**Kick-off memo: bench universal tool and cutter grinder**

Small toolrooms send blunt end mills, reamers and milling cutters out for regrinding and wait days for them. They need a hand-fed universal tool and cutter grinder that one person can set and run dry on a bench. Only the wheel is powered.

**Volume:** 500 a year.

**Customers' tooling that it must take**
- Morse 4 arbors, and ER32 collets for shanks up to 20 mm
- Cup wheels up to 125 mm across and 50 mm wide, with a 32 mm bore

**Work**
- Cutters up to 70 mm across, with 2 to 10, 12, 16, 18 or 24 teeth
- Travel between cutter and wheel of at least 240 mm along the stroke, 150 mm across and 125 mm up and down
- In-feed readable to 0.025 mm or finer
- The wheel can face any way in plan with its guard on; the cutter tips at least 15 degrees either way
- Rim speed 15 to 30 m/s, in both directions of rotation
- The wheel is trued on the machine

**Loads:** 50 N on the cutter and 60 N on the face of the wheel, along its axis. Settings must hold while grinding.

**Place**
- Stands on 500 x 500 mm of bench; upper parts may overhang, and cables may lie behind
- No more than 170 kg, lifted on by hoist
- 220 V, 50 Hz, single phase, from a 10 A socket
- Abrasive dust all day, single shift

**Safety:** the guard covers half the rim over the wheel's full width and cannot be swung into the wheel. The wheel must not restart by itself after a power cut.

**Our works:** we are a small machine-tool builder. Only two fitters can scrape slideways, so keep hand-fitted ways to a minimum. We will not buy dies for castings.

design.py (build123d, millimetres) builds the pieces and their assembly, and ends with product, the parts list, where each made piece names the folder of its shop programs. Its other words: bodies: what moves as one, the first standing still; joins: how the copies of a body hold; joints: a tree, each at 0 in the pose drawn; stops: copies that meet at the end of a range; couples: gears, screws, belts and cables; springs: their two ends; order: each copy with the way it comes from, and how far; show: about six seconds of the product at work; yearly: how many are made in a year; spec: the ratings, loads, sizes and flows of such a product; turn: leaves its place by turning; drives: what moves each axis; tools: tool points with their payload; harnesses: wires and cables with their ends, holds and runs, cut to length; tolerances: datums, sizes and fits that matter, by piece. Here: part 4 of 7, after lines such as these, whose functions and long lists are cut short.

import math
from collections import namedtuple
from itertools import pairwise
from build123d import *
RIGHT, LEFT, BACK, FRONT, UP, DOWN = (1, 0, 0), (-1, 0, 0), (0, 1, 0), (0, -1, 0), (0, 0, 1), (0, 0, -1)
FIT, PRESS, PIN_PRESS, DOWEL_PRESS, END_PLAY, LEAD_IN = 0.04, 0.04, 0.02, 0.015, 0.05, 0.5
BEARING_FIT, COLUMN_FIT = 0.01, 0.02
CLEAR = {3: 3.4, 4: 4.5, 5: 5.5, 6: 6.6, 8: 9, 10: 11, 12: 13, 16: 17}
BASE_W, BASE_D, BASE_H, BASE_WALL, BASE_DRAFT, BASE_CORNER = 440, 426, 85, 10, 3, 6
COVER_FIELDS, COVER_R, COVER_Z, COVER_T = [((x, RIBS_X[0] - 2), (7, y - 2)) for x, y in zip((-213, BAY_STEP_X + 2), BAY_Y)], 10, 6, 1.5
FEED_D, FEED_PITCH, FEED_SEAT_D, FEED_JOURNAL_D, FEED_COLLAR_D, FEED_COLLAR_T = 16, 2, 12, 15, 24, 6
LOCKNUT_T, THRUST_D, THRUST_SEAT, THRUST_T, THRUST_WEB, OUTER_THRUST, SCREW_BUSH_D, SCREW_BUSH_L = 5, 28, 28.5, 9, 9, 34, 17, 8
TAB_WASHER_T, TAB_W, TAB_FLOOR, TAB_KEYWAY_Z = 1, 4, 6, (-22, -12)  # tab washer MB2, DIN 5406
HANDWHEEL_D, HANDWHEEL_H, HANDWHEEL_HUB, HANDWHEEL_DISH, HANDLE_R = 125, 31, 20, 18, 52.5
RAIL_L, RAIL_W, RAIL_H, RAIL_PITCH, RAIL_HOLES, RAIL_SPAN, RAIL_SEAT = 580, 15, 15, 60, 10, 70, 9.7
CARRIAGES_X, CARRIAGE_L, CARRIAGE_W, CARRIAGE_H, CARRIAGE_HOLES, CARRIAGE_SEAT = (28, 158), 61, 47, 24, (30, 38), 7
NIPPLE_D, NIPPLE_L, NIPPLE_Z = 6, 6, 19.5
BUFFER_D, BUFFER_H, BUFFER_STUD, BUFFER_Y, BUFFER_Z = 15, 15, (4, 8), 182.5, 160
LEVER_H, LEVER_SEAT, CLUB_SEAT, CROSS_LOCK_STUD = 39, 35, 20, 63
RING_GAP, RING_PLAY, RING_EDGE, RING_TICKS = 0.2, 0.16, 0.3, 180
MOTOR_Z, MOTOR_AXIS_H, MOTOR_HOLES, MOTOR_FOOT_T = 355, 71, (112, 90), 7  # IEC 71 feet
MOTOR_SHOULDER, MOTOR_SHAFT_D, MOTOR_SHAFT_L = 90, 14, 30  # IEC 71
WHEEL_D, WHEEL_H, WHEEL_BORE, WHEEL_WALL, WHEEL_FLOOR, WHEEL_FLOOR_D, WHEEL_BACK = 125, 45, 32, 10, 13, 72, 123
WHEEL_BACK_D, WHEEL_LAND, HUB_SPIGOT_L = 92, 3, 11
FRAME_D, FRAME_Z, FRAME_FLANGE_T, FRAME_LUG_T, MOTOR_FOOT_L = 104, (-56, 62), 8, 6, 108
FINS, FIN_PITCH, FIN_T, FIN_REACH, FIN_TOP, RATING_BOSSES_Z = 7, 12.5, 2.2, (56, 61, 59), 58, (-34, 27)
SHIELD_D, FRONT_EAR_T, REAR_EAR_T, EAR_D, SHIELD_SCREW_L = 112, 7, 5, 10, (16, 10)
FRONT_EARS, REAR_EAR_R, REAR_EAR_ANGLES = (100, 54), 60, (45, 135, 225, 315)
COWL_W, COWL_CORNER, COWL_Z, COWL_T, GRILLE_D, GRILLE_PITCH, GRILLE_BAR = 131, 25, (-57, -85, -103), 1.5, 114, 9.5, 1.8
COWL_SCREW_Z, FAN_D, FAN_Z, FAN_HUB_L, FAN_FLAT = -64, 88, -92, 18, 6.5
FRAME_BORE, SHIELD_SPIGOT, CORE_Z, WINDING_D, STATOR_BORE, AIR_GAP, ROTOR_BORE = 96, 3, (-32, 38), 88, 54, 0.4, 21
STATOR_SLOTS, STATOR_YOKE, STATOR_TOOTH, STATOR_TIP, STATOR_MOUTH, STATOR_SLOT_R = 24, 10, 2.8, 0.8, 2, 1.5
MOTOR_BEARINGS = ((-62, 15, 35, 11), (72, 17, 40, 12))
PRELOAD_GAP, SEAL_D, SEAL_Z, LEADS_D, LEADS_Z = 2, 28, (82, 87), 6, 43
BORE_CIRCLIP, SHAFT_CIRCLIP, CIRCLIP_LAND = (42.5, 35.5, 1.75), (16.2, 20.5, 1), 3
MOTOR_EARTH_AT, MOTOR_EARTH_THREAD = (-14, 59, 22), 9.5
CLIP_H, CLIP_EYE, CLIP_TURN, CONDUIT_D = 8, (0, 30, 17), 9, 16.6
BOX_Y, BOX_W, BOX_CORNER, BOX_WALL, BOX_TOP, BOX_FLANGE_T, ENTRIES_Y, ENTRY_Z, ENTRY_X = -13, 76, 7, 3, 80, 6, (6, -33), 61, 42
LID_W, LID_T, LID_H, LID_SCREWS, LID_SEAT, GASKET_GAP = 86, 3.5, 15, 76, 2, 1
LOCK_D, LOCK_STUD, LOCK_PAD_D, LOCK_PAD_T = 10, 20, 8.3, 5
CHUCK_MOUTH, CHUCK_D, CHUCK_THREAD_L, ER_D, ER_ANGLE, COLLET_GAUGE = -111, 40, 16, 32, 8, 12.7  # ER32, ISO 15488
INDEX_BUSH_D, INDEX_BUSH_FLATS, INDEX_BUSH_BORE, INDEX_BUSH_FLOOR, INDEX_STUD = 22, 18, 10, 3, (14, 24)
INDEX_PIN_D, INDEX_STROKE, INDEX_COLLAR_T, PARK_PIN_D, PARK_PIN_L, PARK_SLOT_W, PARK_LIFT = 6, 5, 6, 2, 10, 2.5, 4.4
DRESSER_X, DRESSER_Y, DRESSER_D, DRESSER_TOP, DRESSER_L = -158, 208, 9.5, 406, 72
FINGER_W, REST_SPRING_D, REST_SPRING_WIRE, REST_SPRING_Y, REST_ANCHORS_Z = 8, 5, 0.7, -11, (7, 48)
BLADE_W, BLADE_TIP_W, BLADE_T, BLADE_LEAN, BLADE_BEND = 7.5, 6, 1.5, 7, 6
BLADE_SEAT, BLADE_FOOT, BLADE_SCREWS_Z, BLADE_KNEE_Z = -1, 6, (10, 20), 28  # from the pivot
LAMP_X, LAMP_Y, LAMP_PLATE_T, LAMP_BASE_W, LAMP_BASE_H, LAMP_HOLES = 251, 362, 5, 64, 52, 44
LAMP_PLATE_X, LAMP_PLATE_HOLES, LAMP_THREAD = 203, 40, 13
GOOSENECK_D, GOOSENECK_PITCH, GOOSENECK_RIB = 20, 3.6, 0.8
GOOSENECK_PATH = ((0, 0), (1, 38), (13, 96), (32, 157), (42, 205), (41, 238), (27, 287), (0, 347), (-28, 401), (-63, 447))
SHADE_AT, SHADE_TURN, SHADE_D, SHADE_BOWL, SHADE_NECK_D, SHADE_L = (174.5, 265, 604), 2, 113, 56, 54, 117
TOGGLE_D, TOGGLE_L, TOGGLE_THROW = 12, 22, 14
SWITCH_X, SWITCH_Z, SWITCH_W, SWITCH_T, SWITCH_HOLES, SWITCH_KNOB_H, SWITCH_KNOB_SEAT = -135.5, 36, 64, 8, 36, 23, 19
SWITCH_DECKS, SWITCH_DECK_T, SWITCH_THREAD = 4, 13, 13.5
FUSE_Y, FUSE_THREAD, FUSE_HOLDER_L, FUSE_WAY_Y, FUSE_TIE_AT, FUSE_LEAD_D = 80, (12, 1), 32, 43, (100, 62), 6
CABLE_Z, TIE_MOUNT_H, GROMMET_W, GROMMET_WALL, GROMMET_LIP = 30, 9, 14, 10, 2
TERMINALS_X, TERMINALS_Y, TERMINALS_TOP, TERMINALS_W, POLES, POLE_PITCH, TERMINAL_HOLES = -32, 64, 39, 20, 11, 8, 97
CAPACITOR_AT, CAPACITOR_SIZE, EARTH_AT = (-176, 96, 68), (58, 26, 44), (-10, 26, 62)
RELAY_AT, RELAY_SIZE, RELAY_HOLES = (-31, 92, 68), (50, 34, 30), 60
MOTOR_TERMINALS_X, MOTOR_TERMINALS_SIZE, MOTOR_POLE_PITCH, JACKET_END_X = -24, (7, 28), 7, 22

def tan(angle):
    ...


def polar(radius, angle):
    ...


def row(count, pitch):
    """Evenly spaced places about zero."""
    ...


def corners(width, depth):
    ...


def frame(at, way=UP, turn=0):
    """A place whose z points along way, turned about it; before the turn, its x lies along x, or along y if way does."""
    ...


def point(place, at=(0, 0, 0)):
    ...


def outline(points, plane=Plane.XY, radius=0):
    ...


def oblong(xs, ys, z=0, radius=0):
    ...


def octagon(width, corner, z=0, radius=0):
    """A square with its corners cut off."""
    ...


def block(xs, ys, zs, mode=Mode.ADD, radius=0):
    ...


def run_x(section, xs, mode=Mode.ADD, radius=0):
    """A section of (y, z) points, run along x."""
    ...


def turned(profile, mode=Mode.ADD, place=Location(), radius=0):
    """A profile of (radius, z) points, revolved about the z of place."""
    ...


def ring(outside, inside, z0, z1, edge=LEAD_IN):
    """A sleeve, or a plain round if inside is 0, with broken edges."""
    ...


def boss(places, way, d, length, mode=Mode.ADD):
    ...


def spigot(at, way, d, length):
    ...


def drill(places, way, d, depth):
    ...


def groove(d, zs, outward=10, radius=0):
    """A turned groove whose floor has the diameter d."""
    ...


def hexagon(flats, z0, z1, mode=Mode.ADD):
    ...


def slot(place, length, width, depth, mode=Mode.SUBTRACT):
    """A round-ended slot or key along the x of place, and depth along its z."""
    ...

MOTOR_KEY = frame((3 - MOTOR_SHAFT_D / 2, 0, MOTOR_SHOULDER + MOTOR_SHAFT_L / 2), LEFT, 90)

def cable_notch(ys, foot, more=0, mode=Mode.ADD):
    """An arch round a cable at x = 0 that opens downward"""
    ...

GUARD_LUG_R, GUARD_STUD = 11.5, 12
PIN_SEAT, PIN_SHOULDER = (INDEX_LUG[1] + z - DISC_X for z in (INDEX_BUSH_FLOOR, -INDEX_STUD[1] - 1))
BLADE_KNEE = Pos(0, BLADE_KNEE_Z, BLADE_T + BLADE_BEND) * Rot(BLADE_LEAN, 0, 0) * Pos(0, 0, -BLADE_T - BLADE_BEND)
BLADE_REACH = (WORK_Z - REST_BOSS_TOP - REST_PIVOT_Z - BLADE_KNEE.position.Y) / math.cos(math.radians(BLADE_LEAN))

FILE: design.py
def blade_foot():
    with BuildSketch() as foot:
        add(oblong(row(2, BLADE_W), (BLADE_FOOT, BLADE_KNEE_Z)))
        fillet(foot.vertices().group_by(Axis.Y)[0], 1)
        with Locations(*[(0, y) for y in BLADE_SCREWS_Z]):
            Circle(CLEAR[3] / 2, mode=Mode.SUBTRACT)
    return foot.sketch


def blade_point():
    with BuildSketch() as tip:
        add(outline([(-BLADE_W / 2, 0), (BLADE_W / 2, 0), (BLADE_TIP_W / 2, BLADE_REACH), (-BLADE_TIP_W / 2, BLADE_REACH)]))
        fillet(tip.vertices().group_by(Axis.Y)[-1], 1)
    return tip.sketch


def make_rest_blade():
    """Hard blade that a cutter's tooth rests on, at centre height. Its tip stands nearer to the wheel than all that carries it"""
    foot, tip = blade_foot(), blade_point()
    with BuildPart() as blade:
        extrude(foot, BLADE_T, dir=UP)
        revolve(blade.faces().sort_by(Axis.Y)[-1], Axis((0, BLADE_KNEE_Z, BLADE_T + BLADE_BEND), RIGHT), BLADE_LEAN)
        extrude(BLADE_KNEE * tip, BLADE_T, dir=Plane(BLADE_KNEE).z_dir)
    return blade.part


def make_lamp_plate():
    """Carries the lamp beside the base. Origin: under the lamp"""
    with BuildPart() as plate:
        block((LAMP_PLATE_X - LAMP_X - 10, LAMP_BASE_W / 2), row(2, LAMP_BASE_W), (0, LAMP_PLATE_T), radius=5)
        drill([(LAMP_PLATE_X - LAMP_X, y, 0) for y in row(2, LAMP_PLATE_HOLES)], UP, CLEAR[6], LAMP_PLATE_T)
        drill([(x, y, 0) for x, y in corners(LAMP_HOLES, LAMP_HOLES)], UP, CLEAR[5], LAMP_PLATE_T)
    return plate.part


# Bought units

BOX = frame((0, 0, -BOX_Y), BACK)
REAR_EARS = [polar(REAR_EAR_R, angle) for angle in REAR_EAR_ANGLES]
REAR_SEAT, FRONT_SEAT = ([z + end for end in row(2, width)] for z, _, _, width in MOTOR_BEARINGS)
CLIP_EAR, SHIELD_THREAD, LID_THREAD = corners(*FRONT_EARS)[-1], 12, 7.5


def side_fin():
    """A fin with bowed edges, which runs through the frame from side to side."""
    (rear, front), (tail, middle, head) = (FRAME_Z[0], FRAME_Z[1] - FRAME_FLANGE_T), FIN_REACH
    with BuildPart() as fin:
        with BuildSketch(Plane.XZ):
            with BuildLine():
                edges = [ThreePointArc((side * tail, rear), (side * middle, 0), (side * head, front)) for side in (-1, 1)]
                for end in (0, 1):
                    Line(edges[0] @ end, edges[1] @ end)
            make_face()
        extrude(amount=FIN_T / 2, both=True)
    return fin.part


def make_motor_case():
    """Finned frame with a round front flange squared out at the sides, feet and terminal box."""
    (rear, front), fin, shelf, sill = FRAME_Z, side_fin(), (FINS - 1) * FIN_PITCH / 2 + FIN_T / 2, BOX_TOP - BOX_FLANGE_T
    with BuildPart() as case:
        boss([(0, 0, rear)], UP, FRAME_D, front - rear)
        boss([(0, 0, front)], DOWN, SHIELD_D + 2, FRAME_FLANGE_T)
        block(row(2, 2 * FIN_REACH[2]), (-shelf, shelf), (front - FRAME_FLANGE_T, front))
        add([Pos(0, y) * fin for y in row(FINS, FIN_PITCH)])
        for x in row(FINS, FIN_PITCH - 1):
            run_x([(0, rear + 2), (FIN_TOP, rear + 2), (FIN_TOP, 0), (0, 0)], [x + side for side in row(2, FIN_T)], radius=6)
        for x in row(FINS - 2, FIN_PITCH - 1):
            block([x + side for side in row(2, FIN_T)], (-FIN_TOP, 0), row(2, MOTOR_FOOT_L))
        boss([(-FIN_REACH[1], 0, z) for z in RATING_BOSSES_Z], RIGHT, 6, 2 * FIN_REACH[1])
        # Bosses and lugs for the end shields
        boss([(x, y, front) for x, y in corners(*FRONT_EARS)], DOWN, EAR_D - 1, SHIELD_THREAD + 2)
        for angle in REAR_EAR_ANGLES:
            slot(Rot(0, 0, angle) * Pos(REAR_EAR_R - EAR_D / 2, 0, rear), 2 * EAR_D, EAR_D, FRAME_LUG_T, Mode.ADD)
        drill([(x, y, front) for x, y in corners(*FRONT_EARS)], DOWN, 4, SHIELD_THREAD)
        drill([(x, y, rear) for x, y in REAR_EARS], UP, 4, FRAME_LUG_T)
        # Feet
        for side in (-1, 1):
            foot = [(28, -40), (40, -MOTOR_AXIS_H), (66, -MOTOR_AXIS_H), (66, MOTOR_FOOT_T - MOTOR_AXIS_H), (45, MOTOR_FOOT_T - MOTOR_AXIS_H), (37, -33)]
            extrude(outline([(side * x, y) for x, y in foot]), MOTOR_FOOT_L / 2, both=True)
        drill([(x, -MOTOR_AXIS_H, z) for x, z in corners(*MOTOR_HOLES)], BACK, 7, MOTOR_FOOT_T)
        # Terminal box on a ledge, with a flared rib under each lid screw and two entries a side; one of them is opened
        extrude(BOX * octagon(BOX_W + 4, BOX_CORNER, shelf), 3, dir=BACK)
        extrude(BOX * octagon(BOX_W, BOX_CORNER, shelf, 2), BOX_TOP - shelf, dir=BACK)
        extrude(BOX * oblong(row(2, LID_W), row(2, LID_W), sill, 5), BOX_FLANGE_T, dir=BACK)
        for x, y in corners(LID_SCREWS, LID_SCREWS):
            loft([BOX * Pos(k * x, k * y, z) * Face(Wire.make_circle(r)) for k, z, r in ((1, sill, 5), (0.88, sill - 7, 4), (0.84, shelf + 3, 4))], ruled=True)
        for y in ENTRIES_Y:
            boss([(-ENTRY_X, ENTRY_Z, -y)], RIGHT, 24, 2 * ENTRY_X)
            block((-ENTRY_X, ENTRY_X), (ENTRY_Z, sill), [z - y for z in row(2, 11)])
        for side, way in ((-1, RIGHT), (1, LEFT)):
            drill([(side * ENTRY_X, ENTRY_Z, -y) for y in ENTRIES_Y], way, 13, 3)
            drill([(side * FIN_REACH[1], 0, z) for z in RATING_BOSSES_Z], way, 2.5, 5)
        boss([(0.5 - ENTRY_X, ENTRY_Z, -ENTRIES_Y[0])], RIGHT, 4, 3)
        drill([(ENTRY_X, ENTRY_Z, -ENTRIES_Y[0])], LEFT, 16, 10)
        drill([point(BOX, (x, y, BOX_TOP)) for x, y in corners(LID_SCREWS, LID_SCREWS)], FRONT, 4, LID_THREAD)
        # Hollow of the box with its earth boss, stator bore, and the way for the leads between them
        extrude(BOX * octagon(BOX_W - 2 * BOX_WALL, BOX_CORNER - 2, FRAME_D / 2 - 1), BOX_TOP, dir=BACK, mode=Mode.SUBTRACT)
        boss([MOTOR_EARTH_AT], FRONT, EAR_D, MOTOR_EARTH_THREAD)
        drill([MOTOR_EARTH_AT], FRONT, 4, MOTOR_EARTH_THREAD)
        drill([(0, 0, rear)], UP, FRAME_BORE, front - rear)
        drill([(0, 0, LEADS_Z)], BACK, LEADS_D + 3, ENTRY_Z)
    return case.part


def make_front_shield():
    """Domed end shield; it holds the shaft's seal, and locks its bearing between a shoulder and a circlip."""
    z, r, bore, seat, (seal, nose) = FRAME_Z[1], SHIELD_D / 2, FRAME_BORE / 2, MOTOR_BEARINGS[1][2] / 2, SEAL_Z
    outside = [(r, z), (r, z + 3), (r - 3, z + 4), (r - 4, z + 10), (46, z + 17), (26, z + 21), (24, nose)]
    # Seats of seal and bearing, hollow and spigot
    clip, groove_r = FRONT_SEAT[0] - BORE_CIRCLIP[2], BORE_CIRCLIP[0] / 2
    inside = [(SEAL_D / 2, nose), (SEAL_D / 2, seal), (SEAL_D / 2 - 1, seal), (SEAL_D / 2 - 1, seal - 2), (seat - 3, seal - 2), (seat - 3, FRONT_SEAT[1]), (seat, FRONT_SEAT[1]),
              (seat, FRONT_SEAT[0]), (groove_r, FRONT_SEAT[0]), (groove_r, clip), (seat, clip), (seat, clip - CIRCLIP_LAND), (seat + 5, clip - CIRCLIP_LAND),
              (seat + 6, z + 17), (bore - 5, z + 13), (bore - 3, z - SHIELD_SPIGOT), (bore, z - SHIELD_SPIGOT), (bore, z)]
    with BuildPart() as shield:
        turned(outside + inside)
        fillet(shield.edges().filter_by(GeomType.CIRCLE).sort_by_distance((46, 0, z + 17))[0], 8)
        boss([(x, y, z) for x, y in corners(*FRONT_EARS)], UP, EAR_D, FRONT_EAR_T)
        drill([(x, y, z + FRONT_EAR_T) for x, y in corners(*FRONT_EARS)], UP, EAR_D + 1, nose - z)
        drill([(x, y, z) for x, y in corners(*FRONT_EARS)], UP, CLEAR[4], FRONT_EAR_T)
    return shield.part


def make_rear_shield():
    """End shield in which the rear bearing floats; its ears and two posts carry the cowl"""
    z, r, bore, seat, floor = FRAME_Z[0], FRAME_D / 2, FRAME_BORE / 2, MOTOR_BEARINGS[0][2] / 2, REAR_SEAT[0] - PRELOAD_GAP
    wall, corner = COWL_W / 2 - COWL_T, (COWL_W - 1.5 * COWL_T - COWL_CORNER) / math.sqrt(2)
    with BuildPart() as shield:
        turned([(r, z), (r, z - 4), (bore - 2, z - 8), (seat + 6, floor + 1), (seat + 4, floor - 2.5), (8, floor - 2.5), (8, floor), (seat, floor), (seat, REAR_SEAT[1]),
                (seat + 4, REAR_SEAT[1]), (seat + 5, z - 9), (bore - 3, z - 4), (bore - 3, z + SHIELD_SPIGOT), (bore, z + SHIELD_SPIGOT), (bore, z)])
        for angle in REAR_EAR_ANGLES:
            slot(Rot(0, 0, angle) * Pos(REAR_EAR_R - EAR_D / 2, 0, z - REAR_EAR_T), 2 * EAR_D, EAR_D, REAR_EAR_T, Mode.ADD)
            extrude(Rot(0, 0, angle) * oblong((REAR_EAR_R, corner), row(2, 3), z - REAR_EAR_T), REAR_EAR_T - 2, dir=UP)
        for side, way in ((-1, BACK), (1, FRONT)):
            boss([(0, side * wall, COWL_SCREW_Z)], way, EAR_D - 1, wall - bore + 4)
            drill([(0, side * wall, COWL_SCREW_Z)], way, 4, SHIELD_SCREW_L[1])
        drill([(x, y, z) for x, y in REAR_EARS], DOWN, CLEAR[4], REAR_EAR_T)
    return shield.part


def stator_slots(mode):
    """The slots between the stator's parallel teeth, or the conductors that fill them."""
    flank = [(r, r * tan(180 / STATOR_SLOTS) - STATOR_TOOTH / 2) for r in (STATOR_BORE / 2 + STATOR_TIP, FRAME_BORE / 2 - STATOR_YOKE)]
    section = outline([*((r, -y) for r, y in flank), *reversed(flank)], radius=STATOR_SLOT_R)
    with BuildSketch(Plane.XY.offset(CORE_Z[0])) as slots:
        with PolarLocations(0, STATOR_SLOTS):
            add(section)
    extrude(slots.sketch, CORE_Z[1] - CORE_Z[0], dir=UP, mode=mode)


def make_motor_stator():
    """Stack of insulated 0.5 laminations, whose slots open to the bore"""
    with BuildPart() as stator:
        ring(FRAME_BORE, STATOR_BORE, *CORE_Z)
        stator_slots(Mode.SUBTRACT)
        with BuildSketch(Plane.XY.offset(CORE_Z[0])):
            with PolarLocations(STATOR_BORE / 2, STATOR_SLOTS):
                Rectangle(3 * STATOR_TIP, STATOR_MOUTH)
        extrude(amount=CORE_Z[1] - CORE_Z[0], mode=Mode.SUBTRACT)
    return stator.part


def make_motor_winding():
    """Main and auxiliary winding with their two heads"""
    r = WINDING_D / 2
    with BuildPart() as winding:
        for z, way in zip(CORE_Z, (DOWN, UP)):
            turned([(28.5, 0), (r - 2, 0), (r, 2), (r, 15), (r - 3, 18), (33, 18), (30, 15)], place=frame((0, 0, z), way))
        stator_slots(Mode.ADD)
    return winding.part


def make_winding_sleeve():
    """Holds the ends of both windings, from the front head to the terminals"""
    x, y, head = MOTOR_TERMINALS_X - MOTOR_TERMINALS_SIZE[0] / 2, ENTRY_Z - 2, WINDING_D / 2
    with BuildPart() as leads:
        with BuildLine(mode=Mode.PRIVATE) as way:
            FilletPolyline((0, head, LEADS_Z), (0, y, LEADS_Z), (x, y, LEADS_Z - 10), (x, y, MOTOR_TERMINALS_SIZE[1] / 2 - ENTRIES_Y[0]), radius=LEADS_D + 2)
        wound(way.wire().order_edges(), LEADS_D)
    return leads.part


def make_motor_rotor():
    """Cage rotor with its end rings"""
    (rear, front), r, bore = CORE_Z, STATOR_BORE / 2 - AIR_GAP, ROTOR_BORE / 2
    with BuildPart() as rotor:
        turned([(bore, rear), (16, rear), (17, rear - 8), (r - 1.5, rear - 8), (r, rear), (r, front), (r - 1.5, front + 8), (17, front + 8), (16, front), (bore, front)])
    return rotor.part


def make_motor_fan():
    """Eight straight blades for either direction, open toward the grille; a flat on the shaft drives it"""
    bore, r, end = (MOTOR_BEARINGS[0][1] - FIT) / 2, FAN_D / 2, FAN_Z + FAN_HUB_L
    with BuildPart() as fan:
        turned([(bore, FAN_Z), (12, FAN_Z), (12, end - 4), (r, end - 2), (r, end), (bore, end)])
        block((FAN_FLAT, bore + 1), row(2, 10), (FAN_Z, end))
        with Locations(*[Rot(0, 0, 45 * k) * Pos(r / 2 + 5, 0, FAN_Z + FAN_HUB_L / 2) for k in range(8)]):
            Box(r - 12, 1.5, FAN_HUB_L - 2)
    return fan.part


def make_motor_terminals():
    """Four screw poles on the floor of the terminal box. Origin: in the middle of their mouths"""
    depth, length = MOTOR_TERMINALS_SIZE
    with BuildPart() as terminals:
        block((-depth, 0), row(2, length), (FRAME_D / 2 - 1 - ENTRY_Z, 6))
        drill([(-depth / 2, y, 6) for y in row(4, MOTOR_POLE_PITCH)], DOWN, 4, 2)
    return terminals.part


def ball_bearing(bore, outside, width):
    """Two grooved rings, eight balls and two shields. Origin: its middle"""
    pitch, ball = (bore + outside) / 4, 0.3 * (outside - bore)
    inner, outer = (pitch + r for r in row(2, 0.6 * ball))
    with BuildPart() as bearing:
        ring(outside, bore, *row(2, width))
        for zs in ((-width, 0.5 - width / 2), row(2, width - 2), (width / 2 - 0.5, width)):
            groove(2 * inner, zs, outer - inner)
        Torus(pitch, ball / 2 - 0.1, mode=Mode.SUBTRACT)
        with PolarLocations(pitch, 8):
            Sphere(ball / 2, rotation=(90, 0, 0))
    return bearing.part


def make_preload_washer():
    """Three-wave washer of 0.5 strip, 3 high when free; in its gap of 2 it presses the shaft toward the wheel with 100 N"""
    r, strip, wave = MOTOR_BEARINGS[0][2] / 2 - 0.25, 0.5, PRELOAD_GAP - 0.2
    rims = [Edge.make_spline([Vector(*polar(radius, angle), wave * math.sin(math.radians(1.5 * angle)) ** 2) for angle in range(0, 360, 15)], periodic=True) for radius in (r - 3, r)]
    with BuildPart() as washer:
        add(Solid.extrude(Face.make_surface_from_curves(*rims), (0, 0, strip)))
    return washer.part


def circlip(seat, edge, thickness):
    """An open ring with two eyes for the pliers; seat: the diameter that lies in the groove"""
    inward = edge < seat
    eyes = [(*polar(edge / 2, 90 + side * (22 if inward else 16)), 0) for side in (-1, 1)]
    with BuildPart() as clip:
        turned([(seat / 2, 0), (edge / 2, 0), (edge / 2, thickness), (seat / 2, thickness)])
        block(row(2, 2 * eyes[0][0] - 3), (0, seat), (0, thickness), Mode.SUBTRACT)
        boss(eyes, UP, 3.4, thickness)
        drill(eyes, UP, 1.7, thickness)
    return clip.part


def make_shaft_seal():
    """Lip seal 17 x 28 x 5 that keeps grit from the front bearing"""
    r, lip, (back, face) = SEAL_D / 2, MOTOR_BEARINGS[1][1] / 2 - 0.2, SEAL_Z
    with BuildPart() as seal:
        turned([(r, back), (r, face), (lip + 1, face), (lip, back + 1.5), (lip + 1, back + 0.5),
                (lip + 2, back + 1), (lip + 2, face - 1.5), (r - 1.5, face - 1.5), (r - 1.5, back)])
    return seal.part


def make_motor_shaft():
    """The end is 14 x 30 with a keyway and an M5 thread. Both bearings are pressed on, and a circlip locks the front one against its shoulder."""
    end, r, core = MOTOR_SHOULDER + MOTOR_SHAFT_L, (MOTOR_SHAFT_D - FIT / 2) / 2, ROTOR_BORE / 2
    rear, front = ((bore - FIT) / 2 for _, bore, _, _ in MOTOR_BEARINGS)
    with BuildPart() as shaft:
        turned([(0, FAN_Z), (rear, FAN_Z), (rear, REAR_SEAT[1]), (core, REAR_SEAT[1]), (core, FRONT_SEAT[0]), (front, FRONT_SEAT[0]), (front, MOTOR_SHOULDER),
                (r, MOTOR_SHOULDER), (r, end - LEAD_IN), (r - LEAD_IN, end), (0, end)])
        for (_, bore, _, width), (z, _) in zip(MOTOR_BEARINGS, (REAR_SEAT, FRONT_SEAT)):
            boss([(0, 0, z)], UP, bore + BEARING_FIT, width)
        groove(SHAFT_CIRCLIP[0], (FRONT_SEAT[1], FRONT_SEAT[1] + SHAFT_CIRCLIP[2]))
        block((FAN_FLAT, core), (-core, core), (FAN_Z, FAN_Z + FAN_HUB_L), Mode.SUBTRACT)
        slot(MOTOR_KEY, 20, 5, 4)
        drill([(0, 0, end)], DOWN, 5, 14)
    return shaft.part


def make_motor_cowl():
    """Eight-sided fan cowl that closes in to a round grille."""
    (mouth, shoulder, back), mesh = COWL_Z, GRILLE_PITCH - GRILLE_BAR
    with BuildPart() as cowl:
        for wall, mode in ((0, Mode.ADD), (COWL_T, Mode.SUBTRACT)):
            skirt = [octagon(COWL_W - 2 * wall, COWL_CORNER - wall / 2, z, 6 - wall) for z in (mouth, shoulder + wall / 2)]
            loft([*skirt, octagon(GRILLE_D - wall, 0.28 * GRILLE_D, back + wall, 40)], ruled=True, mode=mode)
        with Locations(*[(x, y, back) for x in row(12, GRILLE_PITCH) for y in row(12, GRILLE_PITCH) if math.hypot(x, y) < (GRILLE_D - mesh) / 2]):
            Box(mesh, mesh, 8, mode=Mode.SUBTRACT)
        drill([(0, -COWL_W / 2, COWL_SCREW_Z)], BACK, CLEAR[4], COWL_W)
    return cowl.part


def make_terminal_lid():
    """Hipped roof on a flange."""
    screws = corners(LID_SCREWS, LID_SCREWS)
    with BuildPart() as lid:
        block(row(2, LID_W), row(2, LID_W), (0, LID_T), radius=5)
        loft([octagon(LID_W - 4, 14, LID_T, 2), octagon(58, 3, LID_H, 2)])
        fillet(lid.edges().group_by(Axis.Z)[-1], 1)
        loft([octagon(BOX_W - 2 * BOX_WALL, 12), octagon(55, 4, LID_H - 2)], mode=Mode.SUBTRACT)
        drill([(x, y, 0) for x, y in screws], UP, CLEAR[4], LID_T)
        drill([(x, y, LID_SEAT) for x, y in screws], UP, 8.4, LID_T)
    return lid.part


def make_lid_gasket():
    """Flat rubber, squeezed by a sixth under the lid"""
    thickness = 1.2 * GASKET_GAP
    with BuildPart() as gasket:
        block(row(2, LID_W - 1), row(2, LID_W - 1), (0, thickness), radius=4.5)
        extrude(octagon(BOX_W - 2 * BOX_WALL, BOX_CORNER - 2), thickness, dir=UP, mode=Mode.SUBTRACT)
        drill([(x, y, 0) for x, y in corners(LID_SCREWS, LID_SCREWS)], UP, CLEAR[4], thickness)
    return gasket.part


def make_cup_wheel():
    """Flaring cup, ISO 603 type 11."""
    r, bore = WHEEL_D / 2, WHEEL_BORE / 2
    with BuildPart() as wheel:
        turned([(bore, 0), (WHEEL_BACK_D / 2, 0), (r, WHEEL_H - WHEEL_LAND), (r, WHEEL_H), (r - WHEEL_WALL, WHEEL_H), (WHEEL_FLOOR_D / 2, WHEEL_FLOOR), (bore, WHEEL_FLOOR)])
        fillet(wheel.edges().filter_by(GeomType.CIRCLE).filter_by_position(Axis.Z, WHEEL_FLOOR - 0.1, WHEEL_FLOOR + 0.1).sort_by(SortBy.RADIUS)[-1], 5)
    return wheel.part


def rail_section(play=0):
    half = [(RAIL_W / 2, 0), (RAIL_W / 2, 4), (5, 6.5), (5, 9), (RAIL_W / 2, 11), (RAIL_W / 2, 13.5), (6, RAIL_H)]
    half = [(y + play, z + play * (z == RAIL_H)) for y, z in half]
    return half + [(-y, z) for y, z in reversed(half)]


def make_rail():
    """Profile rail, size 15."""
    with BuildPart() as rail:
        run_x(rail_section(), row(2, RAIL_L))
        drill([(x, 0, 0) for x in row(RAIL_HOLES, RAIL_PITCH)], UP, 4.5, RAIL_H)
        drill([(x, 0, RAIL_SEAT) for x in row(RAIL_HOLES, RAIL_PITCH)], UP, 7.5, RAIL_H)
    return rail.part


def make_carriage():
    """Flange block, size 15, with end caps, wipers and a grease nipple. Origin: on the foot of its rail."""
    with BuildPart() as carriage:
        block(row(2, CARRIAGE_L), row(2, 33), (4.3, CARRIAGE_H - 0.7))
        block(row(2, 40), row(2, CARRIAGE_W), (CARRIAGE_H - 9, CARRIAGE_H))
        turned([(0, 0), (NIPPLE_D / 2, 0), (NIPPLE_D / 2, 2), (1.5, 2.5), (2.2, 4.5), (1, NIPPLE_L), (0, NIPPLE_L)], place=frame((CARRIAGE_L / 2, 0, NIPPLE_Z), RIGHT))
        run_x(rail_section(FIT / 2), row(2, CARRIAGE_L), Mode.SUBTRACT)
        drill([(x, y, 0) for x, y in corners(*CARRIAGE_HOLES)], UP, 4.3, CARRIAGE_H)
        drill([(x, y, 0) for x, y in corners(*CARRIAGE_HOLES)], UP, 7.5, CARRIAGE_H - CARRIAGE_SEAT)
    return carriage.part


def make_handwheel():
    """Dished phenolic wheel with a keyed 12 bore."""
    r, rim = HANDWHEEL_D / 2, HANDWHEEL_H - 14
    with BuildPart() as wheel:
        turned([(FEED_SEAT_D / 2, 0), (22, 0), (22, 7), (36, rim - 3), (44, rim), (r, rim), (r, HANDWHEEL_H), (42, HANDWHEEL_H), (36, HANDWHEEL_DISH),
                (20, HANDWHEEL_DISH), (19, HANDWHEEL_HUB), (FEED_SEAT_D / 2, HANDWHEEL_HUB)])
        fillet(wheel.edges().filter_by(GeomType.CIRCLE).filter_by(lambda e: e.radius > r - 1 or abs(e.radius - 42) < 0.1), 1.5)
        block((0, FEED_SEAT_D / 2 + 1.8), row(2, 4), (0, HANDWHEEL_HUB), Mode.SUBTRACT)
        drill([(HANDLE_R, 0, HANDWHEEL_H)], DOWN, 10, 11)
    return wheel.part


def make_thrust_race():
    """Housing washer and ball cage of a 51102."""
    with BuildPart() as race:
        turned([(8, 0), (THRUST_D / 2, 0), (THRUST_D / 2, 2.7), (12, 2.7), (13.2, 4.5), (12, 6.3), (9.5, 6.3), (8.3, 4.5), (9.5, 2.7), (8, 2.7)])
    return race.part


def make_locknut():
    """KM2, M15 x 1."""
    with BuildPart() as nut:
        ring(25, FEED_JOURNAL_D, 0, LOCKNUT_T, 0.3)
        with PolarLocations(12.5, 4):
            Box(4, 4, 3 * LOCKNUT_T, mode=Mode.SUBTRACT)
    return nut.part


def make_tab_washer():
    """MB2: its inner tab lies in the screw's keyway, and one of eleven outer tabs is bent up into a slot of the nut. The others lie flat"""
    rim, width = 10.5, TAB_W - 0.2
    with BuildPart() as washer:
        with BuildSketch():
            Circle(rim)
            with PolarLocations(rim + 1, 11):
                Rectangle(5, width)
            Circle(FEED_JOURNAL_D / 2, mode=Mode.SUBTRACT)
            add(oblong((TAB_FLOOR + 0.1, rim), row(2, width)))
            add(oblong((rim + 0.1 + TAB_WASHER_T, 2 * rim), row(2, TAB_W)), mode=Mode.SUBTRACT)
        extrude(amount=TAB_WASHER_T)
        block((rim + 0.1, rim + 0.1 + TAB_WASHER_T), row(2, width), (0, 3.5))
    return washer.part


def clamp_lever(d, stud):
    """Adjustable lever with a stud. Origin: under its hexagon; the arm lies along x."""
    # Along the arm: place, width, underside and top
    arm = ((4, 17, 18, 36), (30, 15.5, 31, 44), (70, 13.4, 45, 54.5), (74, 13.2, 43, 55), (88, 12.4, 46, 56.6), (96, 11, 49.6, 55.2))
    with BuildPart() as lever:
        loft([outline([(-w / 2, low), (w / 2, low), (w / 2, high), (-w / 2, high)], Plane.YZ.offset(x), 2.5) for x, w, low, high in arm], ruled=True)
        fillet(lever.edges().group_by(Axis.X)[-1], 2)
        with Locations(*[Pos(81, y, 55.8) * Rot(0, -6.5, 0) for y in row(3, 2.8)]):
            Box(13, 1.2, 1, mode=Mode.SUBTRACT)
        turned([(0, 12), (11, 12), (12, 13), (12, 23), (9, LEVER_H - 1), (8, LEVER_H), (0, LEVER_H)])
        hexagon(17, 0, 12)
        spigot((0, 0, 0), DOWN, d, stud)
        drill([(0, 0, LEVER_SEAT)], DOWN, 6, 10)
        drill([(0, 0, LEVER_SEAT)], UP, 12.5, LEVER_H - LEVER_SEAT)
    return lever.part


def club_lever(stud=0):
    """Small adjustable lever with a club-shaped arm, tapped M8 or with a stud."""
    with BuildPart() as lever:
        with BuildSketch(Plane(frame((0, 0, 13), FRONT, 14))):
            with BuildLine():
                Polyline((68, 0), (0, 0), (0, 4.5), (38, 3.6), (61.5, 6.5))
                RadiusArc((61.5, 6.5), (68, 0), 6.5)
            make_face()
        revolve(axis=Axis((0, 0, 13), (polar(1, 14)[0], 0, polar(1, 14)[1])))
        turned([(0, 0), (7.5, 0), (8.5, 1), (8.5, 12), (7.5, CLUB_SEAT), (6.5, CLUB_SEAT + 1), (0, CLUB_SEAT + 1)])
        if stud:
            spigot((0, 0, 0), DOWN, 8, stud)
        else:
            drill([(0, 0, 0)], UP, 8, 12)
        drill([(0, 0, CLUB_SEAT)], DOWN, 5, 7)
        drill([(0, 0, CLUB_SEAT)], UP, 10, 1)
    return lever.part


def make_lock_knob():
    """Five-lobed knob with a domed top. Origin: under its hub."""
    with BuildPart() as knob:
        with BuildSketch(Plane.XY.offset(10)) as star:
            Circle(19)
            with PolarLocations(30, 5, 18):
                Circle(15, mode=Mode.SUBTRACT)
            fillet(star.vertices(), 2.5)
        extrude(amount=15)
        with Locations(frame((0, 0, -56.5), FRONT, -90)):
            Sphere(80, mode=Mode.INTERSECT)
        fillet(knob.faces().filter_by(GeomType.SPHERE).edges(), 1)
        turned([(0, 0), (8.5, 0), (9.5, 1), (9.5, 10), (0, 10)])
        drill([(0, 0, 0)], UP, LOCK_D, LOCK_STUD / 2)
    return knob.part


def make_guard_knob():
    """Wing knob with an M6 stud. Origin: under its hub."""
    with BuildPart() as knob:
        with BuildSketch(Plane.XZ) as wing:
            with BuildLine():
                Polyline((-15, 15), (-15, 6), (-5, 2), (5, 2), (15, 6), (15, 15))
                ThreePointArc((15, 15), (0, 18), (-15, 15))
            make_face()
            fillet(wing.vertices(), 2)
        extrude(amount=3.5, both=True)
        fillet(knob.faces().filter_by(Axis.Y).edges(), 1.5)
        turned([(0, 0), (6, 0), (7, 1), (6, 11), (3, 15), (0, 15)])
        spigot((0, 0, 0), DOWN, 6, GUARD_STUD)
    return knob.part


def t_bolt(d, length, head, head_h, neck=0):
    """Square-headed slot bolt. Origin: on the face that bears under the slot's lips, the shank toward +z."""
    with BuildPart() as bolt:
        block(row(2, head), row(2, head), (-head_h, 0), radius=1)
        if neck:
            block(row(2, head), row(2, neck), (0, 6))
        spigot((0, 0, 0), UP, d, length)
    return bolt.part


def make_lifting_eye():
    with BuildPart() as eye:
        turned([(0, -14), (4, -14), (5, -13), (5, 0), (11, 0), (11, 3.5), (7, 9), (0, 9)])
        with Locations(frame((0, 0, 22.5), FRONT)):
            Torus(17, 5)
    return eye.part


def make_oiler():
    """Press-in ball oiler, 8 x 10."""
    with BuildPart() as oiler:
        turned([(2, -10), (3.6, -10), (4 + PIN_PRESS / 2, -9), (4 + PIN_PRESS / 2, 0), (4.2, 0), (4.2, 0.6), (2, 0.6), (1.6, -0.4), (0.9, 0.2), (0, 0.4), (0, -3), (2, -3)])
    return oiler.part


def make_buffer():
    """Rubber buffer, bonded to its stud. Origin: on the face that it is screwed against"""
    with BuildPart() as buffer:
        boss([(0, 0, 1.5)], UP, BUFFER_D, BUFFER_H - 1.5)
        fillet(buffer.edges().sort_by(Axis.Z)[-1], 1)
    return buffer.part


def make_buffer_stud():
    with BuildPart() as stud:
        boss([(0, 0, 0)], UP, BUFFER_D, 1.5)
        spigot((0, 0, 0), DOWN, *BUFFER_STUD)
    return stud.part


def make_collet():
    """ER32, bore 20. Origin: its front face."""
    def cone(z):
        return ER_D / 2 - (z - COLLET_GAUGE) * tan(ER_ANGLE), z

    with BuildPart() as collet:
        turned([(10, 0), (13.3, 0), (16.5, 5.5), (14.6, 5.5), (14.6, 9.1), cone(9.1), cone(40), (10, 40)])
        with Locations(*[Rot(0, 0, 30 * k) * Pos(14, 0, 20 + (6 if k % 2 else -6)) for k in range(12)]):
            Box(10, 0.6, 40, mode=Mode.SUBTRACT)
    return collet.part


def make_collet_nut():
    """ER32 nut with six spanner slots. Origin: its front face."""
    with BuildPart() as nut:
        turned([(13.3, 0), (21.5, 0), (25, 3.5), (25, 22), (24, 23), (CHUCK_D / 2, 23), (CHUCK_D / 2, 8.5), (15, 8.5), (15, 6), (16.5, 6), (16.5, 5.5)])
        for k in range(6):
            slot(Rot(0, 0, 60 * k + 30) * frame((22, 0, 0), RIGHT, 90), 28, 6, 4)
    return nut.part


def make_diamond_dresser():
    with BuildPart() as dresser:
        turned([(0, 0), (DRESSER_D / 2 - LEAD_IN, 0), (DRESSER_D / 2, LEAD_IN), (DRESSER_D / 2, DRESSER_L - 5), (0.5, DRESSER_L), (0, DRESSER_L)])
    return dresser.part


def make_dresser_cap():
    """Soft cap over the diamond. Origin: at the diamond's point."""
    with BuildPart() as cap:
        boss([(0, 0, -16)], UP, 12, 19)
        fillet(cap.edges().sort_by(Axis.Z)[-1], 5)
        turned([(0, -16), (DRESSER_D / 2 - 0.12, -16), (DRESSER_D / 2 - 0.12, -4.8), (0.5, 0), (0, 0)], Mode.SUBTRACT)
    return cap.part


def make_lamp_base():
    with BuildPart() as base:
        block(row(2, LAMP_BASE_W), row(2, LAMP_BASE_W), (0, LAMP_BASE_H - 20), radius=12)
        loft([oblong(row(2, LAMP_BASE_W), row(2, LAMP_BASE_W), LAMP_BASE_H - 20, 12), oblong(row(2, 38), row(2, 38), LAMP_BASE_H, 16)])
        spigot((0, 0, LAMP_BASE_H), UP, 26, 6)
        drill([(0, 0, LAMP_BASE_H)], UP, GOOSENECK_D + 0.5, 6)
        drill([(0, 0, LAMP_BASE_H)], DOWN, 10.1, 4)
        drill([(0, 0, 0)], UP, 30, LAMP_BASE_H - 4)
        drill([(x, y, 0) for x, y in corners(LAMP_HOLES, LAMP_HOLES)], UP, 5, LAMP_THREAD)
    return base.part


LAMP = Pos(LAMP_X, LAMP_Y, BASE_H + LAMP_PLATE_T)
SHADE = Pos(SHADE_AT) * Rot(0, 0, SHADE_TURN) * frame((0, 0, 0), BACK)

def make_gooseneck():
    """Ribbed flexible arm, as it is bent in use. Origin: its foot."""
    with BuildPart() as neck:
        with BuildLine(mode=Mode.PRIVATE):
            path = Spline(*[(x, 0, z) for x, z in GOOSENECK_PATH], tangents=(UP, (-0.65, 0, 0.76)))
        steps = 2 * round(path.length / GOOSENECK_PITCH)
        ribs = [Plane(path @ (k / steps), x_dir=BACK, z_dir=path % (k / steps)) * Face(Wire.make_circle(GOOSENECK_D / 2 - GOOSENECK_RIB * (k % 2))) for k in range(steps + 1)]
        loft(ribs, ruled=True, clean=False)
        turned([(0, 0), (5, 0), (5, -4), (8, -4), (8, -8), (0, -8)])
        with Locations((LAMP * Pos(0, 0, LAMP_BASE_H)).inverse() * SHADE):
            Cylinder(SHADE_NECK_D / 2, 2 * SHADE_L, mode=Mode.SUBTRACT)
    return neck.part


def make_lamp_shade():
    """Bowl with a rolled rim, and the neck round the holder. Origin: middle of the rim, z to the rear."""
    r, neck, crown = SHADE_D / 2, SHADE_NECK_D / 2, 14
    with BuildPart() as shade:
        with BuildSketch(Plane.XZ):
            with BuildLine():
                Polyline((r - 2.5, 3), (r - 2.5, 0), (r, 0), (r, 3), (r - 1.5, 3))
                ThreePointArc((r - 1.5, 3), (r - 10, 34), (neck, SHADE_BOWL))
                Line((neck, SHADE_BOWL), (neck, SHADE_L - crown))
                RadiusArc((neck, SHADE_L - crown), (neck - crown, SHADE_L), -crown)
                Polyline((neck - crown, SHADE_L), (TOGGLE_D / 2, SHADE_L), (TOGGLE_D / 2, SHADE_L - 1), (neck - crown, SHADE_L - 1))
                RadiusArc((neck - crown, SHADE_L - 1), (neck - 1, SHADE_L - crown), crown - 1)
                Line((neck - 1, SHADE_L - crown), (neck - 1, SHADE_BOWL - 0.5))
                ThreePointArc((neck - 1, SHADE_BOWL - 0.5), (r - 11, 33.7), (r - 2.5, 3))
            make_face()
        revolve()
    return shade.part


def make_lamp_switch():
    """Toggle switch in the crown of the shade. Origin: on the crown."""
    with BuildPart() as switch:
        block(row(2, 20), row(2, 13), (-15, -1), radius=1)
        boss([(0, 0, -1)], UP, TOGGLE_D, 8)
        turned([(0, 0), (1.5, 0), (2.5, TOGGLE_L), (0, TOGGLE_L)], place=Pos(0, 0, 5) * Rot(0, -TOGGLE_THROW, 0))
        fillet(switch.edges().sort_by(Axis.Z)[-1], 2)
        hexagon(14, 0, 2)
    return switch.part


def make_lamp_holder():
    """E27 holder in the shade's neck."""
    with BuildPart() as holder:
        ring(SHADE_NECK_D - 2, 0, SHADE_BOWL + 10, SHADE_L - 18)
        drill([(0, 0, SHADE_BOWL + 10)], UP, 27, 26)
    return holder.part


def make_bulb():
    with BuildPart() as bulb:
        turned([(0, -4), (24, -4), (25.5, 34), (24, 36), (24, 46), (20, 56), (13.5, SHADE_BOWL + 9), (13.5, SHADE_BOWL + 32), (5, SHADE_BOWL + 36), (0, SHADE_BOWL + 36)])
        fillet(bulb.edges().filter_by(GeomType.CIRCLE).sort_by(Axis.Z)[0], 18)
    return bulb.part


def make_switch_plate():
    with BuildPart() as plate:
        block(row(2, SWITCH_W - 2.1), row(2, SWITCH_W - 2.1), (2, SWITCH_T - 1.5), radius=2)
        block(row(2, SWITCH_W - 3.2), row(2, SWITCH_W - 3.2), (0, 2), radius=2)
        drill([(0, 0, 0)], UP, 8.2, SWITCH_T)
        drill([(x, y, 0) for x, y in corners(SWITCH_HOLES, SWITCH_HOLES)], UP, CLEAR[4], SWITCH_T)
        drill([(x, y, 3) for x, y in corners(SWITCH_HOLES, SWITCH_HOLES)], UP, 8.5, SWITCH_T)
    return plate.part


def make_switch_face():
    """Legend cover that snaps over the plate and hides its screws."""
    with BuildPart() as face:
        block(row(2, SWITCH_W), row(2, SWITCH_W), (0.3, SWITCH_T + 0.6), radius=3)
        block(row(2, SWITCH_W - 2), row(2, SWITCH_W - 2), (0, SWITCH_T - 1.5), Mode.SUBTRACT, radius=2)
        for side in (-1, 1):
            run_x([(side * (SWITCH_W / 2 - y), z) for y, z in ((1, 0.5), (1.5, 2), (1, 2))], row(2, 20))
        block(row(2, SWITCH_W - 4), row(2, SWITCH_W - 4), (SWITCH_T, SWITCH_T + 1), Mode.SUBTRACT, radius=2)
        drill([(0, 0, 0)], UP, 8.2, SWITCH_T)
    return face.part


def make_switch_body():
    """Decks of cam contacts behind the wall"""
    with BuildPart() as body:
        block(row(2, 46), row(2, 46), (-14, 0), radius=3)
        for k in range(SWITCH_DECKS):
            block(row(2, 43), row(2, 43), [z - SWITCH_DECK_T * k for z in (-26, -15)], radius=5)
        boss([(0, 0, 0)], DOWN, 38, 16 + SWITCH_DECKS * SWITCH_DECK_T)
        drill([(0, 0, 0)], DOWN, 8.1, 12)
        drill([(x, y, 0) for x, y in corners(SWITCH_HOLES, SWITCH_HOLES)], DOWN, 4, SWITCH_THREAD)
    return body.part


def make_switch_knob():
    """Pointer lever on a round skirt, with the switch's spindle."""
    with BuildPart() as knob:
        for z, y, width, length in ((0.5, -4, 15, 47), (10, -5, 14, 45), (19, -6, 12, 35), (SWITCH_KNOB_H, -5.5, 8, 21)):
            with BuildSketch(Plane.XY.offset(z)):
                with Locations((0, y)):
                    Ellipse(length / 2, width / 2, rotation=90)
        loft()
        fillet(knob.edges().group_by(Axis.Z)[-1], 1.2)
        turned([(0, -28), (4, -28), (4, 0.2), (17, 0.2), (17, 4), (15.5, 6), (9, 8), (0, 9)])
        drill([(0, 0, SWITCH_KNOB_SEAT)], UP, 5.8, 5)
        drill([(0, 0, SWITCH_KNOB_SEAT)], DOWN, 3, 12)
    return knob.part


def make_terminal_strip():
    """Eleven screw poles. Origin: middle of its foot"""
    with BuildPart() as strip:
        block(row(2, TERMINAL_HOLES + 9), row(2, TERMINALS_W), (0, 3))
        for x in row(POLES, POLE_PITCH):
            block((x - 3.6, x + 3.6), row(2, TERMINALS_W), (3, 17))
        drill([(x, y, 17) for x in row(POLES, POLE_PITCH) for y in row(2, 11)], DOWN, 4.5, 4)
        drill([(x, 0, 0) for x in row(2, TERMINAL_HOLES)], UP, CLEAR[4], 3)
    return strip.part


def make_fuse_holder():
    """Screwed into the wall of the base; its two leads are moulded in. Origin: under its flange"""
    with BuildPart() as holder:
        hexagon(16, 0, 3)
        spigot((0, 0, 0), DOWN, FUSE_THREAD[0], BASE_WALL + 2)
        spigot((0, 0, 0), DOWN, 10.5, FUSE_HOLDER_L)
        for d, depth in ((8, 7), (5.4, 22)):
            drill([(0, 0, 3)], DOWN, d, depth)
    return holder.part


def make_fuse_cap():
    """Slotted screw cap that carries the fuse. Origin: under the holder's flange"""
    with BuildPart() as cap:
        spigot((0, 0, 3), UP, 13, 4)
        boss([(0, 0, 3)], DOWN, 8, 6)
        drill([(0, 0, 1)], DOWN, 5.2, 4)
        block(row(2, 13), row(2, 1.2), (5.5, 7), Mode.SUBTRACT)
    return cap.part


def make_capacitor():
    """Potted box with an ear. Origin: on the ear's hole"""
    length, width, height = CAPACITOR_SIZE
    with BuildPart() as capacitor:
        block((6, 6 + length), row(2, width), (0, height), radius=2)
        block((-5, 8), row(2, 11), (0, 2.5), radius=1)
        drill([(0, 0, 0)], UP, CLEAR[4], 2.5)
    return capacitor.part


def make_relay():
    """No-volt relay with a mounting flange and four screw terminals. Origin: middle of its flange"""
    length, width, height = RELAY_SIZE
    with BuildPart() as relay:
        block(row(2, length), row(2, width), (0, height), radius=2)
        block(row(2, RELAY_HOLES + 9), row(2, 12), (0, 2.5), radius=3)
        drill([(x, 0, 0) for x in row(2, RELAY_HOLES)], UP, CLEAR[4], 2.5)
        drill([(x, width / 2 - 5, height) for x in row(4, POLE_PITCH)], DOWN, 5.5, 4)
    return relay.part


def make_tie_mount():
    """Screw-on saddle with a tunnel for a cable tie"""
    with BuildPart() as mount:
        block(row(2, 14), row(2, 22), (0, TIE_MOUNT_H), radius=2)
        block(row(2, 14), (5, 9), (4.5, 7), Mode.SUBTRACT)
        drill([(0, 0, 0)], UP, CLEAR[4], TIE_MOUNT_H)
        drill([(0, 0, 2.5)], UP, 8.5, TIE_MOUNT_H)
    return mount.part


def grommet(cable):
    """Slides up into a notch of the electrical bay's wall, and stands on the cover. Origin: on the bench, under the middle of the wall"""
    with BuildPart() as seal:
        cable_notch(row(2, GROMMET_WALL), COVER_Z)
        for y in (-GROMMET_WALL / 2 - GROMMET_LIP, GROMMET_WALL / 2):
            cable_notch((y, y + GROMMET_LIP), COVER_Z, GROMMET_LIP)
        drill([(0, -GROMMET_WALL, CABLE_Z)], BACK, cable, 2 * GROMMET_WALL)
    return seal.part


def make_conduit_fitting():
    """M16 x 1.5, with a socket for the conduit and a seal that grips the cable."""
    with BuildPart() as fitting:
        hexagon(21, 0, 4)
        turned([(0, -8), (8, -8), (8, 0), (10, 0), (10, 15), (9, 16), (0, 16)])
        drill([(0, 0, -8)], UP, 7.1, 24)
        drill([(0, 0, 4)], UP, CONDUIT_D, 12)
    return fitting.part


def make_conduit_clip():
    """P-clip under a screw of the end shield, which keeps the conduit off the wheel. Origin: under its screw"""
    with BuildPart() as clip:
        boss([(0, 0, 0)], UP, EAR_D - 1, CLIP_H)
        slot(frame((0, CLIP_EYE[1] / 2, CLIP_H - 2), UP, 90), CLIP_EYE[1] + 10, 10, 2, Mode.ADD)
        boss([(-5, *CLIP_EYE[1:])], RIGHT, CONDUIT_D + 2.8, 10)
        drill([(-5, *CLIP_EYE[1:])], RIGHT, CONDUIT_D, 10)
        drill([(0, 0, 0)], UP, CLEAR[4], CLIP_H)
    return clip.part


def make_mains_plug():
    """Moulded plug with three flat pins. Origin: where the cord leaves its boot; the pins point along x."""
    with BuildPart() as plug:
        loft([outline([(-w, -h), (w, -h), (0.6 * w, h), (-0.6 * w, h)], Plane.YZ.offset(x), 3) for x, w, h in ((20, 10, 7), (38, 19, 14), (54, 19, 14))], ruled=True)
        turned([(0, 0), (4.2, 0), (5.5, 20), (0, 20)], place=frame((0, 0, 0), RIGHT))
        with Locations(*[Pos(54, y, z) * Rot(turn, 0, 0) for y, z, turn in ((-6.9, -5.5, 30), (6.9, -5.5, -30), (0, 8.7, 0))]):
            Box(18, 1.5, 6.4, align=(Align.MIN, Align.CENTER, Align.CENTER))
    return plug.part


# Standard parts

CAP_HEAD = {3: (5.5, 2.5), 4: (7, 3), 5: (8.5, 4), 6: (10, 5), 8: (13, 6)}
PAN_HEAD = {3: (5.6, 2.4), 4: (8, 3.1), 5: (9.5, 3.7), 6: (12, 4.6)}
SERRATED_T, SERRATED_D = {4: 0.8, 5: 1, 6: 1.2, 8: 1.4}, {4: (4.3, 8), 5: (5.3, 10), 6: (6.4, 11), 8: (8.4, 15)}
FLATS = {3: 5.5, 4: 7, 6: 10, 8: 13, 10: 16, 12: 18, 14: 21, 16: 24}


def shank(d, length):
    return [(0, -length), (0.4 * d, -length), (d / 2, 0.1 * d - length)]


def cap_screw(d, length):
    head, key = CAP_HEAD[d]
    with BuildPart() as screw:
        turned([*shank(d, length), (d / 2, 0), (head / 2, 0), (head / 2, 0.9 * d), (0.45 * head, d), (0, d)])
        hexagon(key, 0.45 * d, d, Mode.SUBTRACT)
    return screw.part


def countersunk_screw(d, length):
    with BuildPart() as screw:
        turned([*shank(d, length), (d / 2, -0.62 * d), (1.12 * d, 0), (0, 0)])
        hexagon(0.625 * d, -0.44 * d, 0, Mode.SUBTRACT)
    return screw.part


def pan_screw(d, length):
    head, height = PAN_HEAD[d]
    with BuildPart() as screw:
        turned([*shank(d, length), (d / 2, 0), (head / 2, 0), (head / 2, 0.45 * height), (0.3 * head, height), (0, height)])
        with Locations(Pos(0, 0, height), Pos(0, 0, height) * Rot(0, 0, 90)):
            Box(head / 2, 0.2 * d, 1.2 * height, mode=Mode.SUBTRACT)
    return screw.part


def set_screw(d, length, dog=0):
    """With dog, it ends in a plain point of that diameter."""
    point = [(0, -length), (dog / 2, -length), (dog / 2, 6 - length), (d / 2, 6 - length)] if dog else shank(d, length)
    with BuildPart() as screw:
        turned([*point, (d / 2, 0), (0, 0)])
        hexagon(d / 2, -0.39 * min(length, 10), 0, Mode.SUBTRACT)
    return screw.part


def hex_blank(d, height):
    r, edge = FLATS[d] / 2, 0.062 * FLATS[d]
    hexagon(FLATS[d], 0, height)
    turned([(0, 0), (r, 0), (1.16 * r, edge), (1.16 * r, height - edge), (r, height), (0, height)], Mode.INTERSECT)


def hex_bolt(d, length, head):
    with BuildPart() as bolt:
        hex_blank(d, head)
        turned([*shank(d, length), (d / 2, 0), (0, 0)])
    return bolt.part


def hex_nut(d, height):
    with BuildPart() as nut:
        hex_blank(d, height)
        drill([(0, 0, 0)], UP, d, height)
    return nut.part


def lock_washer(d):
    """Serrated round its rim."""
    (bore, outside), thickness = SERRATED_D[d], SERRATED_T[d]
    with BuildPart() as washer:
        boss([(0, 0, 0)], UP, outside, thickness)
        drill([(0, 0, 0)], UP, bore, thickness)
        with PolarLocations(outside / 2, 11):
            Box(1.6, 0.4, 3 * thickness, mode=Mode.SUBTRACT)
    return washer.part


def make_dome_nut():
    with BuildPart() as nut:
        hex_blank(10, 8)
        boss([(0, 0, 8)], UP, 15.2, 12)
        fillet(nut.edges().sort_by(Axis.Z)[-1], 7.3)
        drill([(0, 0, 0)], UP, 10, 12)
    return nut.part


def make_knurled_nut():
    with BuildPart() as nut:
        turned([(2.5, 0), (5, 0), (5, 6.5), (10, 6.5), (10, 11.5), (2.5, 11.5)])
    return nut.part


def sleeve(bore, outside, length):
    """A washer or a plain bush."""
    with BuildPart() as tube:
        turned([(bore / 2, 0), (outside / 2, 0), (outside / 2, length), (bore / 2, length)])
    return tube.part


def wound(edges, wire):
    """Round wire along a path."""
    with BuildSketch(Plane(edges[0] @ 0, z_dir=edges[0] % 0)) as section:
        Circle(wire / 2)
    sweep(section.sketch, Wire(edges))


def make_index_spring():
    """Compression spring with ground ends, as fitted"""
    length, turns, wire = -INDEX_COLLAR_T - PIN_SEAT, 6, 0.7
    with BuildPart() as spring:
        wound([Edge.make_helix(length / turns, length / turns, (9.5 - wire) / 2, (0, 0, k * length / turns)) for k in range(turns)], wire)
        boss([(0, 0, 0)], UP, INDEX_BUSH_BORE, length, Mode.INTERSECT)
    return spring.part


def make_rest_spring():
    """Extension spring, stretched between its two anchor screws. Origin: on the lower one."""
    r, span, turns, lead = (REST_SPRING_D - REST_SPRING_WIRE) / 2, REST_ANCHORS_Z[1] - REST_ANCHORS_Z[0], 23, 5
    pitch, slack = (span - 2 * lead) / turns, r - (3 + REST_SPRING_WIRE) / 2
    coils = [Edge.make_helix(pitch, pitch, r, (0, 0, lead + k * pitch)) for k in range(turns)]
    eye = Edge.make_circle(r, Plane((0, 0, slack), x_dir=RIGHT, z_dir=BACK), -50, 200)
    bend = Edge.make_spline([eye @ 1, (0, -r, lead - pitch / 2), coils[0] @ 0], [eye % 1, coils[0] % 0])
    far = [edge.rotate(Axis((0, 0, span / 2), RIGHT), 180) for edge in (bend, eye)]
    with BuildPart() as spring:
        wound([eye, bend, *coils, *far], REST_SPRING_WIRE)
    return spring.part


def dowel(d, length):
    with BuildPart() as pin:
        ring(d, 0, 0, length, 0.1 * d)
    return pin.part


def spring_pin(d, length):
    """Slotted. Origin: its middle"""
    with BuildPart() as pin:
        ring(d + PRESS, 0.6 * d, *row(2, length), RING_EDGE)
        block(row(2, 0.4), (0, d), row(2, length), Mode.SUBTRACT)
    return pin.part


def make_drive_rivet():
    with BuildPart() as rivet:
        turned([(0, -5), (0.8, -5), (1 + PRESS / 2, -4.5), (1 + PRESS / 2, 0), (1.8, 0), (1.6, 0.7), (0.9, 1.2), (0, 1.3)])
    return rivet.part


def threaded_rod(d, length):
    with BuildPart() as rod:
        ring(d, 0, -length, 0, 0.6)
    return rod.part


def gland(d, flats, cap, height, cable):
    with BuildPart() as body:
        hexagon(flats, 0, 3.5)
        turned([(0, -8), (d / 2, -8), (d / 2, 0), (0.4 * flats, 3.5), (0.4 * flats, 5.5), (cap / 2, 5.5), (cap / 2, height - 6), (0.4 * flats, height), (0, height)])
        drill([(0, 0, -8)], UP, cable, height + 8)
    return body.part


def parallel_key(width, length):
    with BuildPart() as key:
        slot(Location(), length, width, width, Mode.ADD)
    return key.part
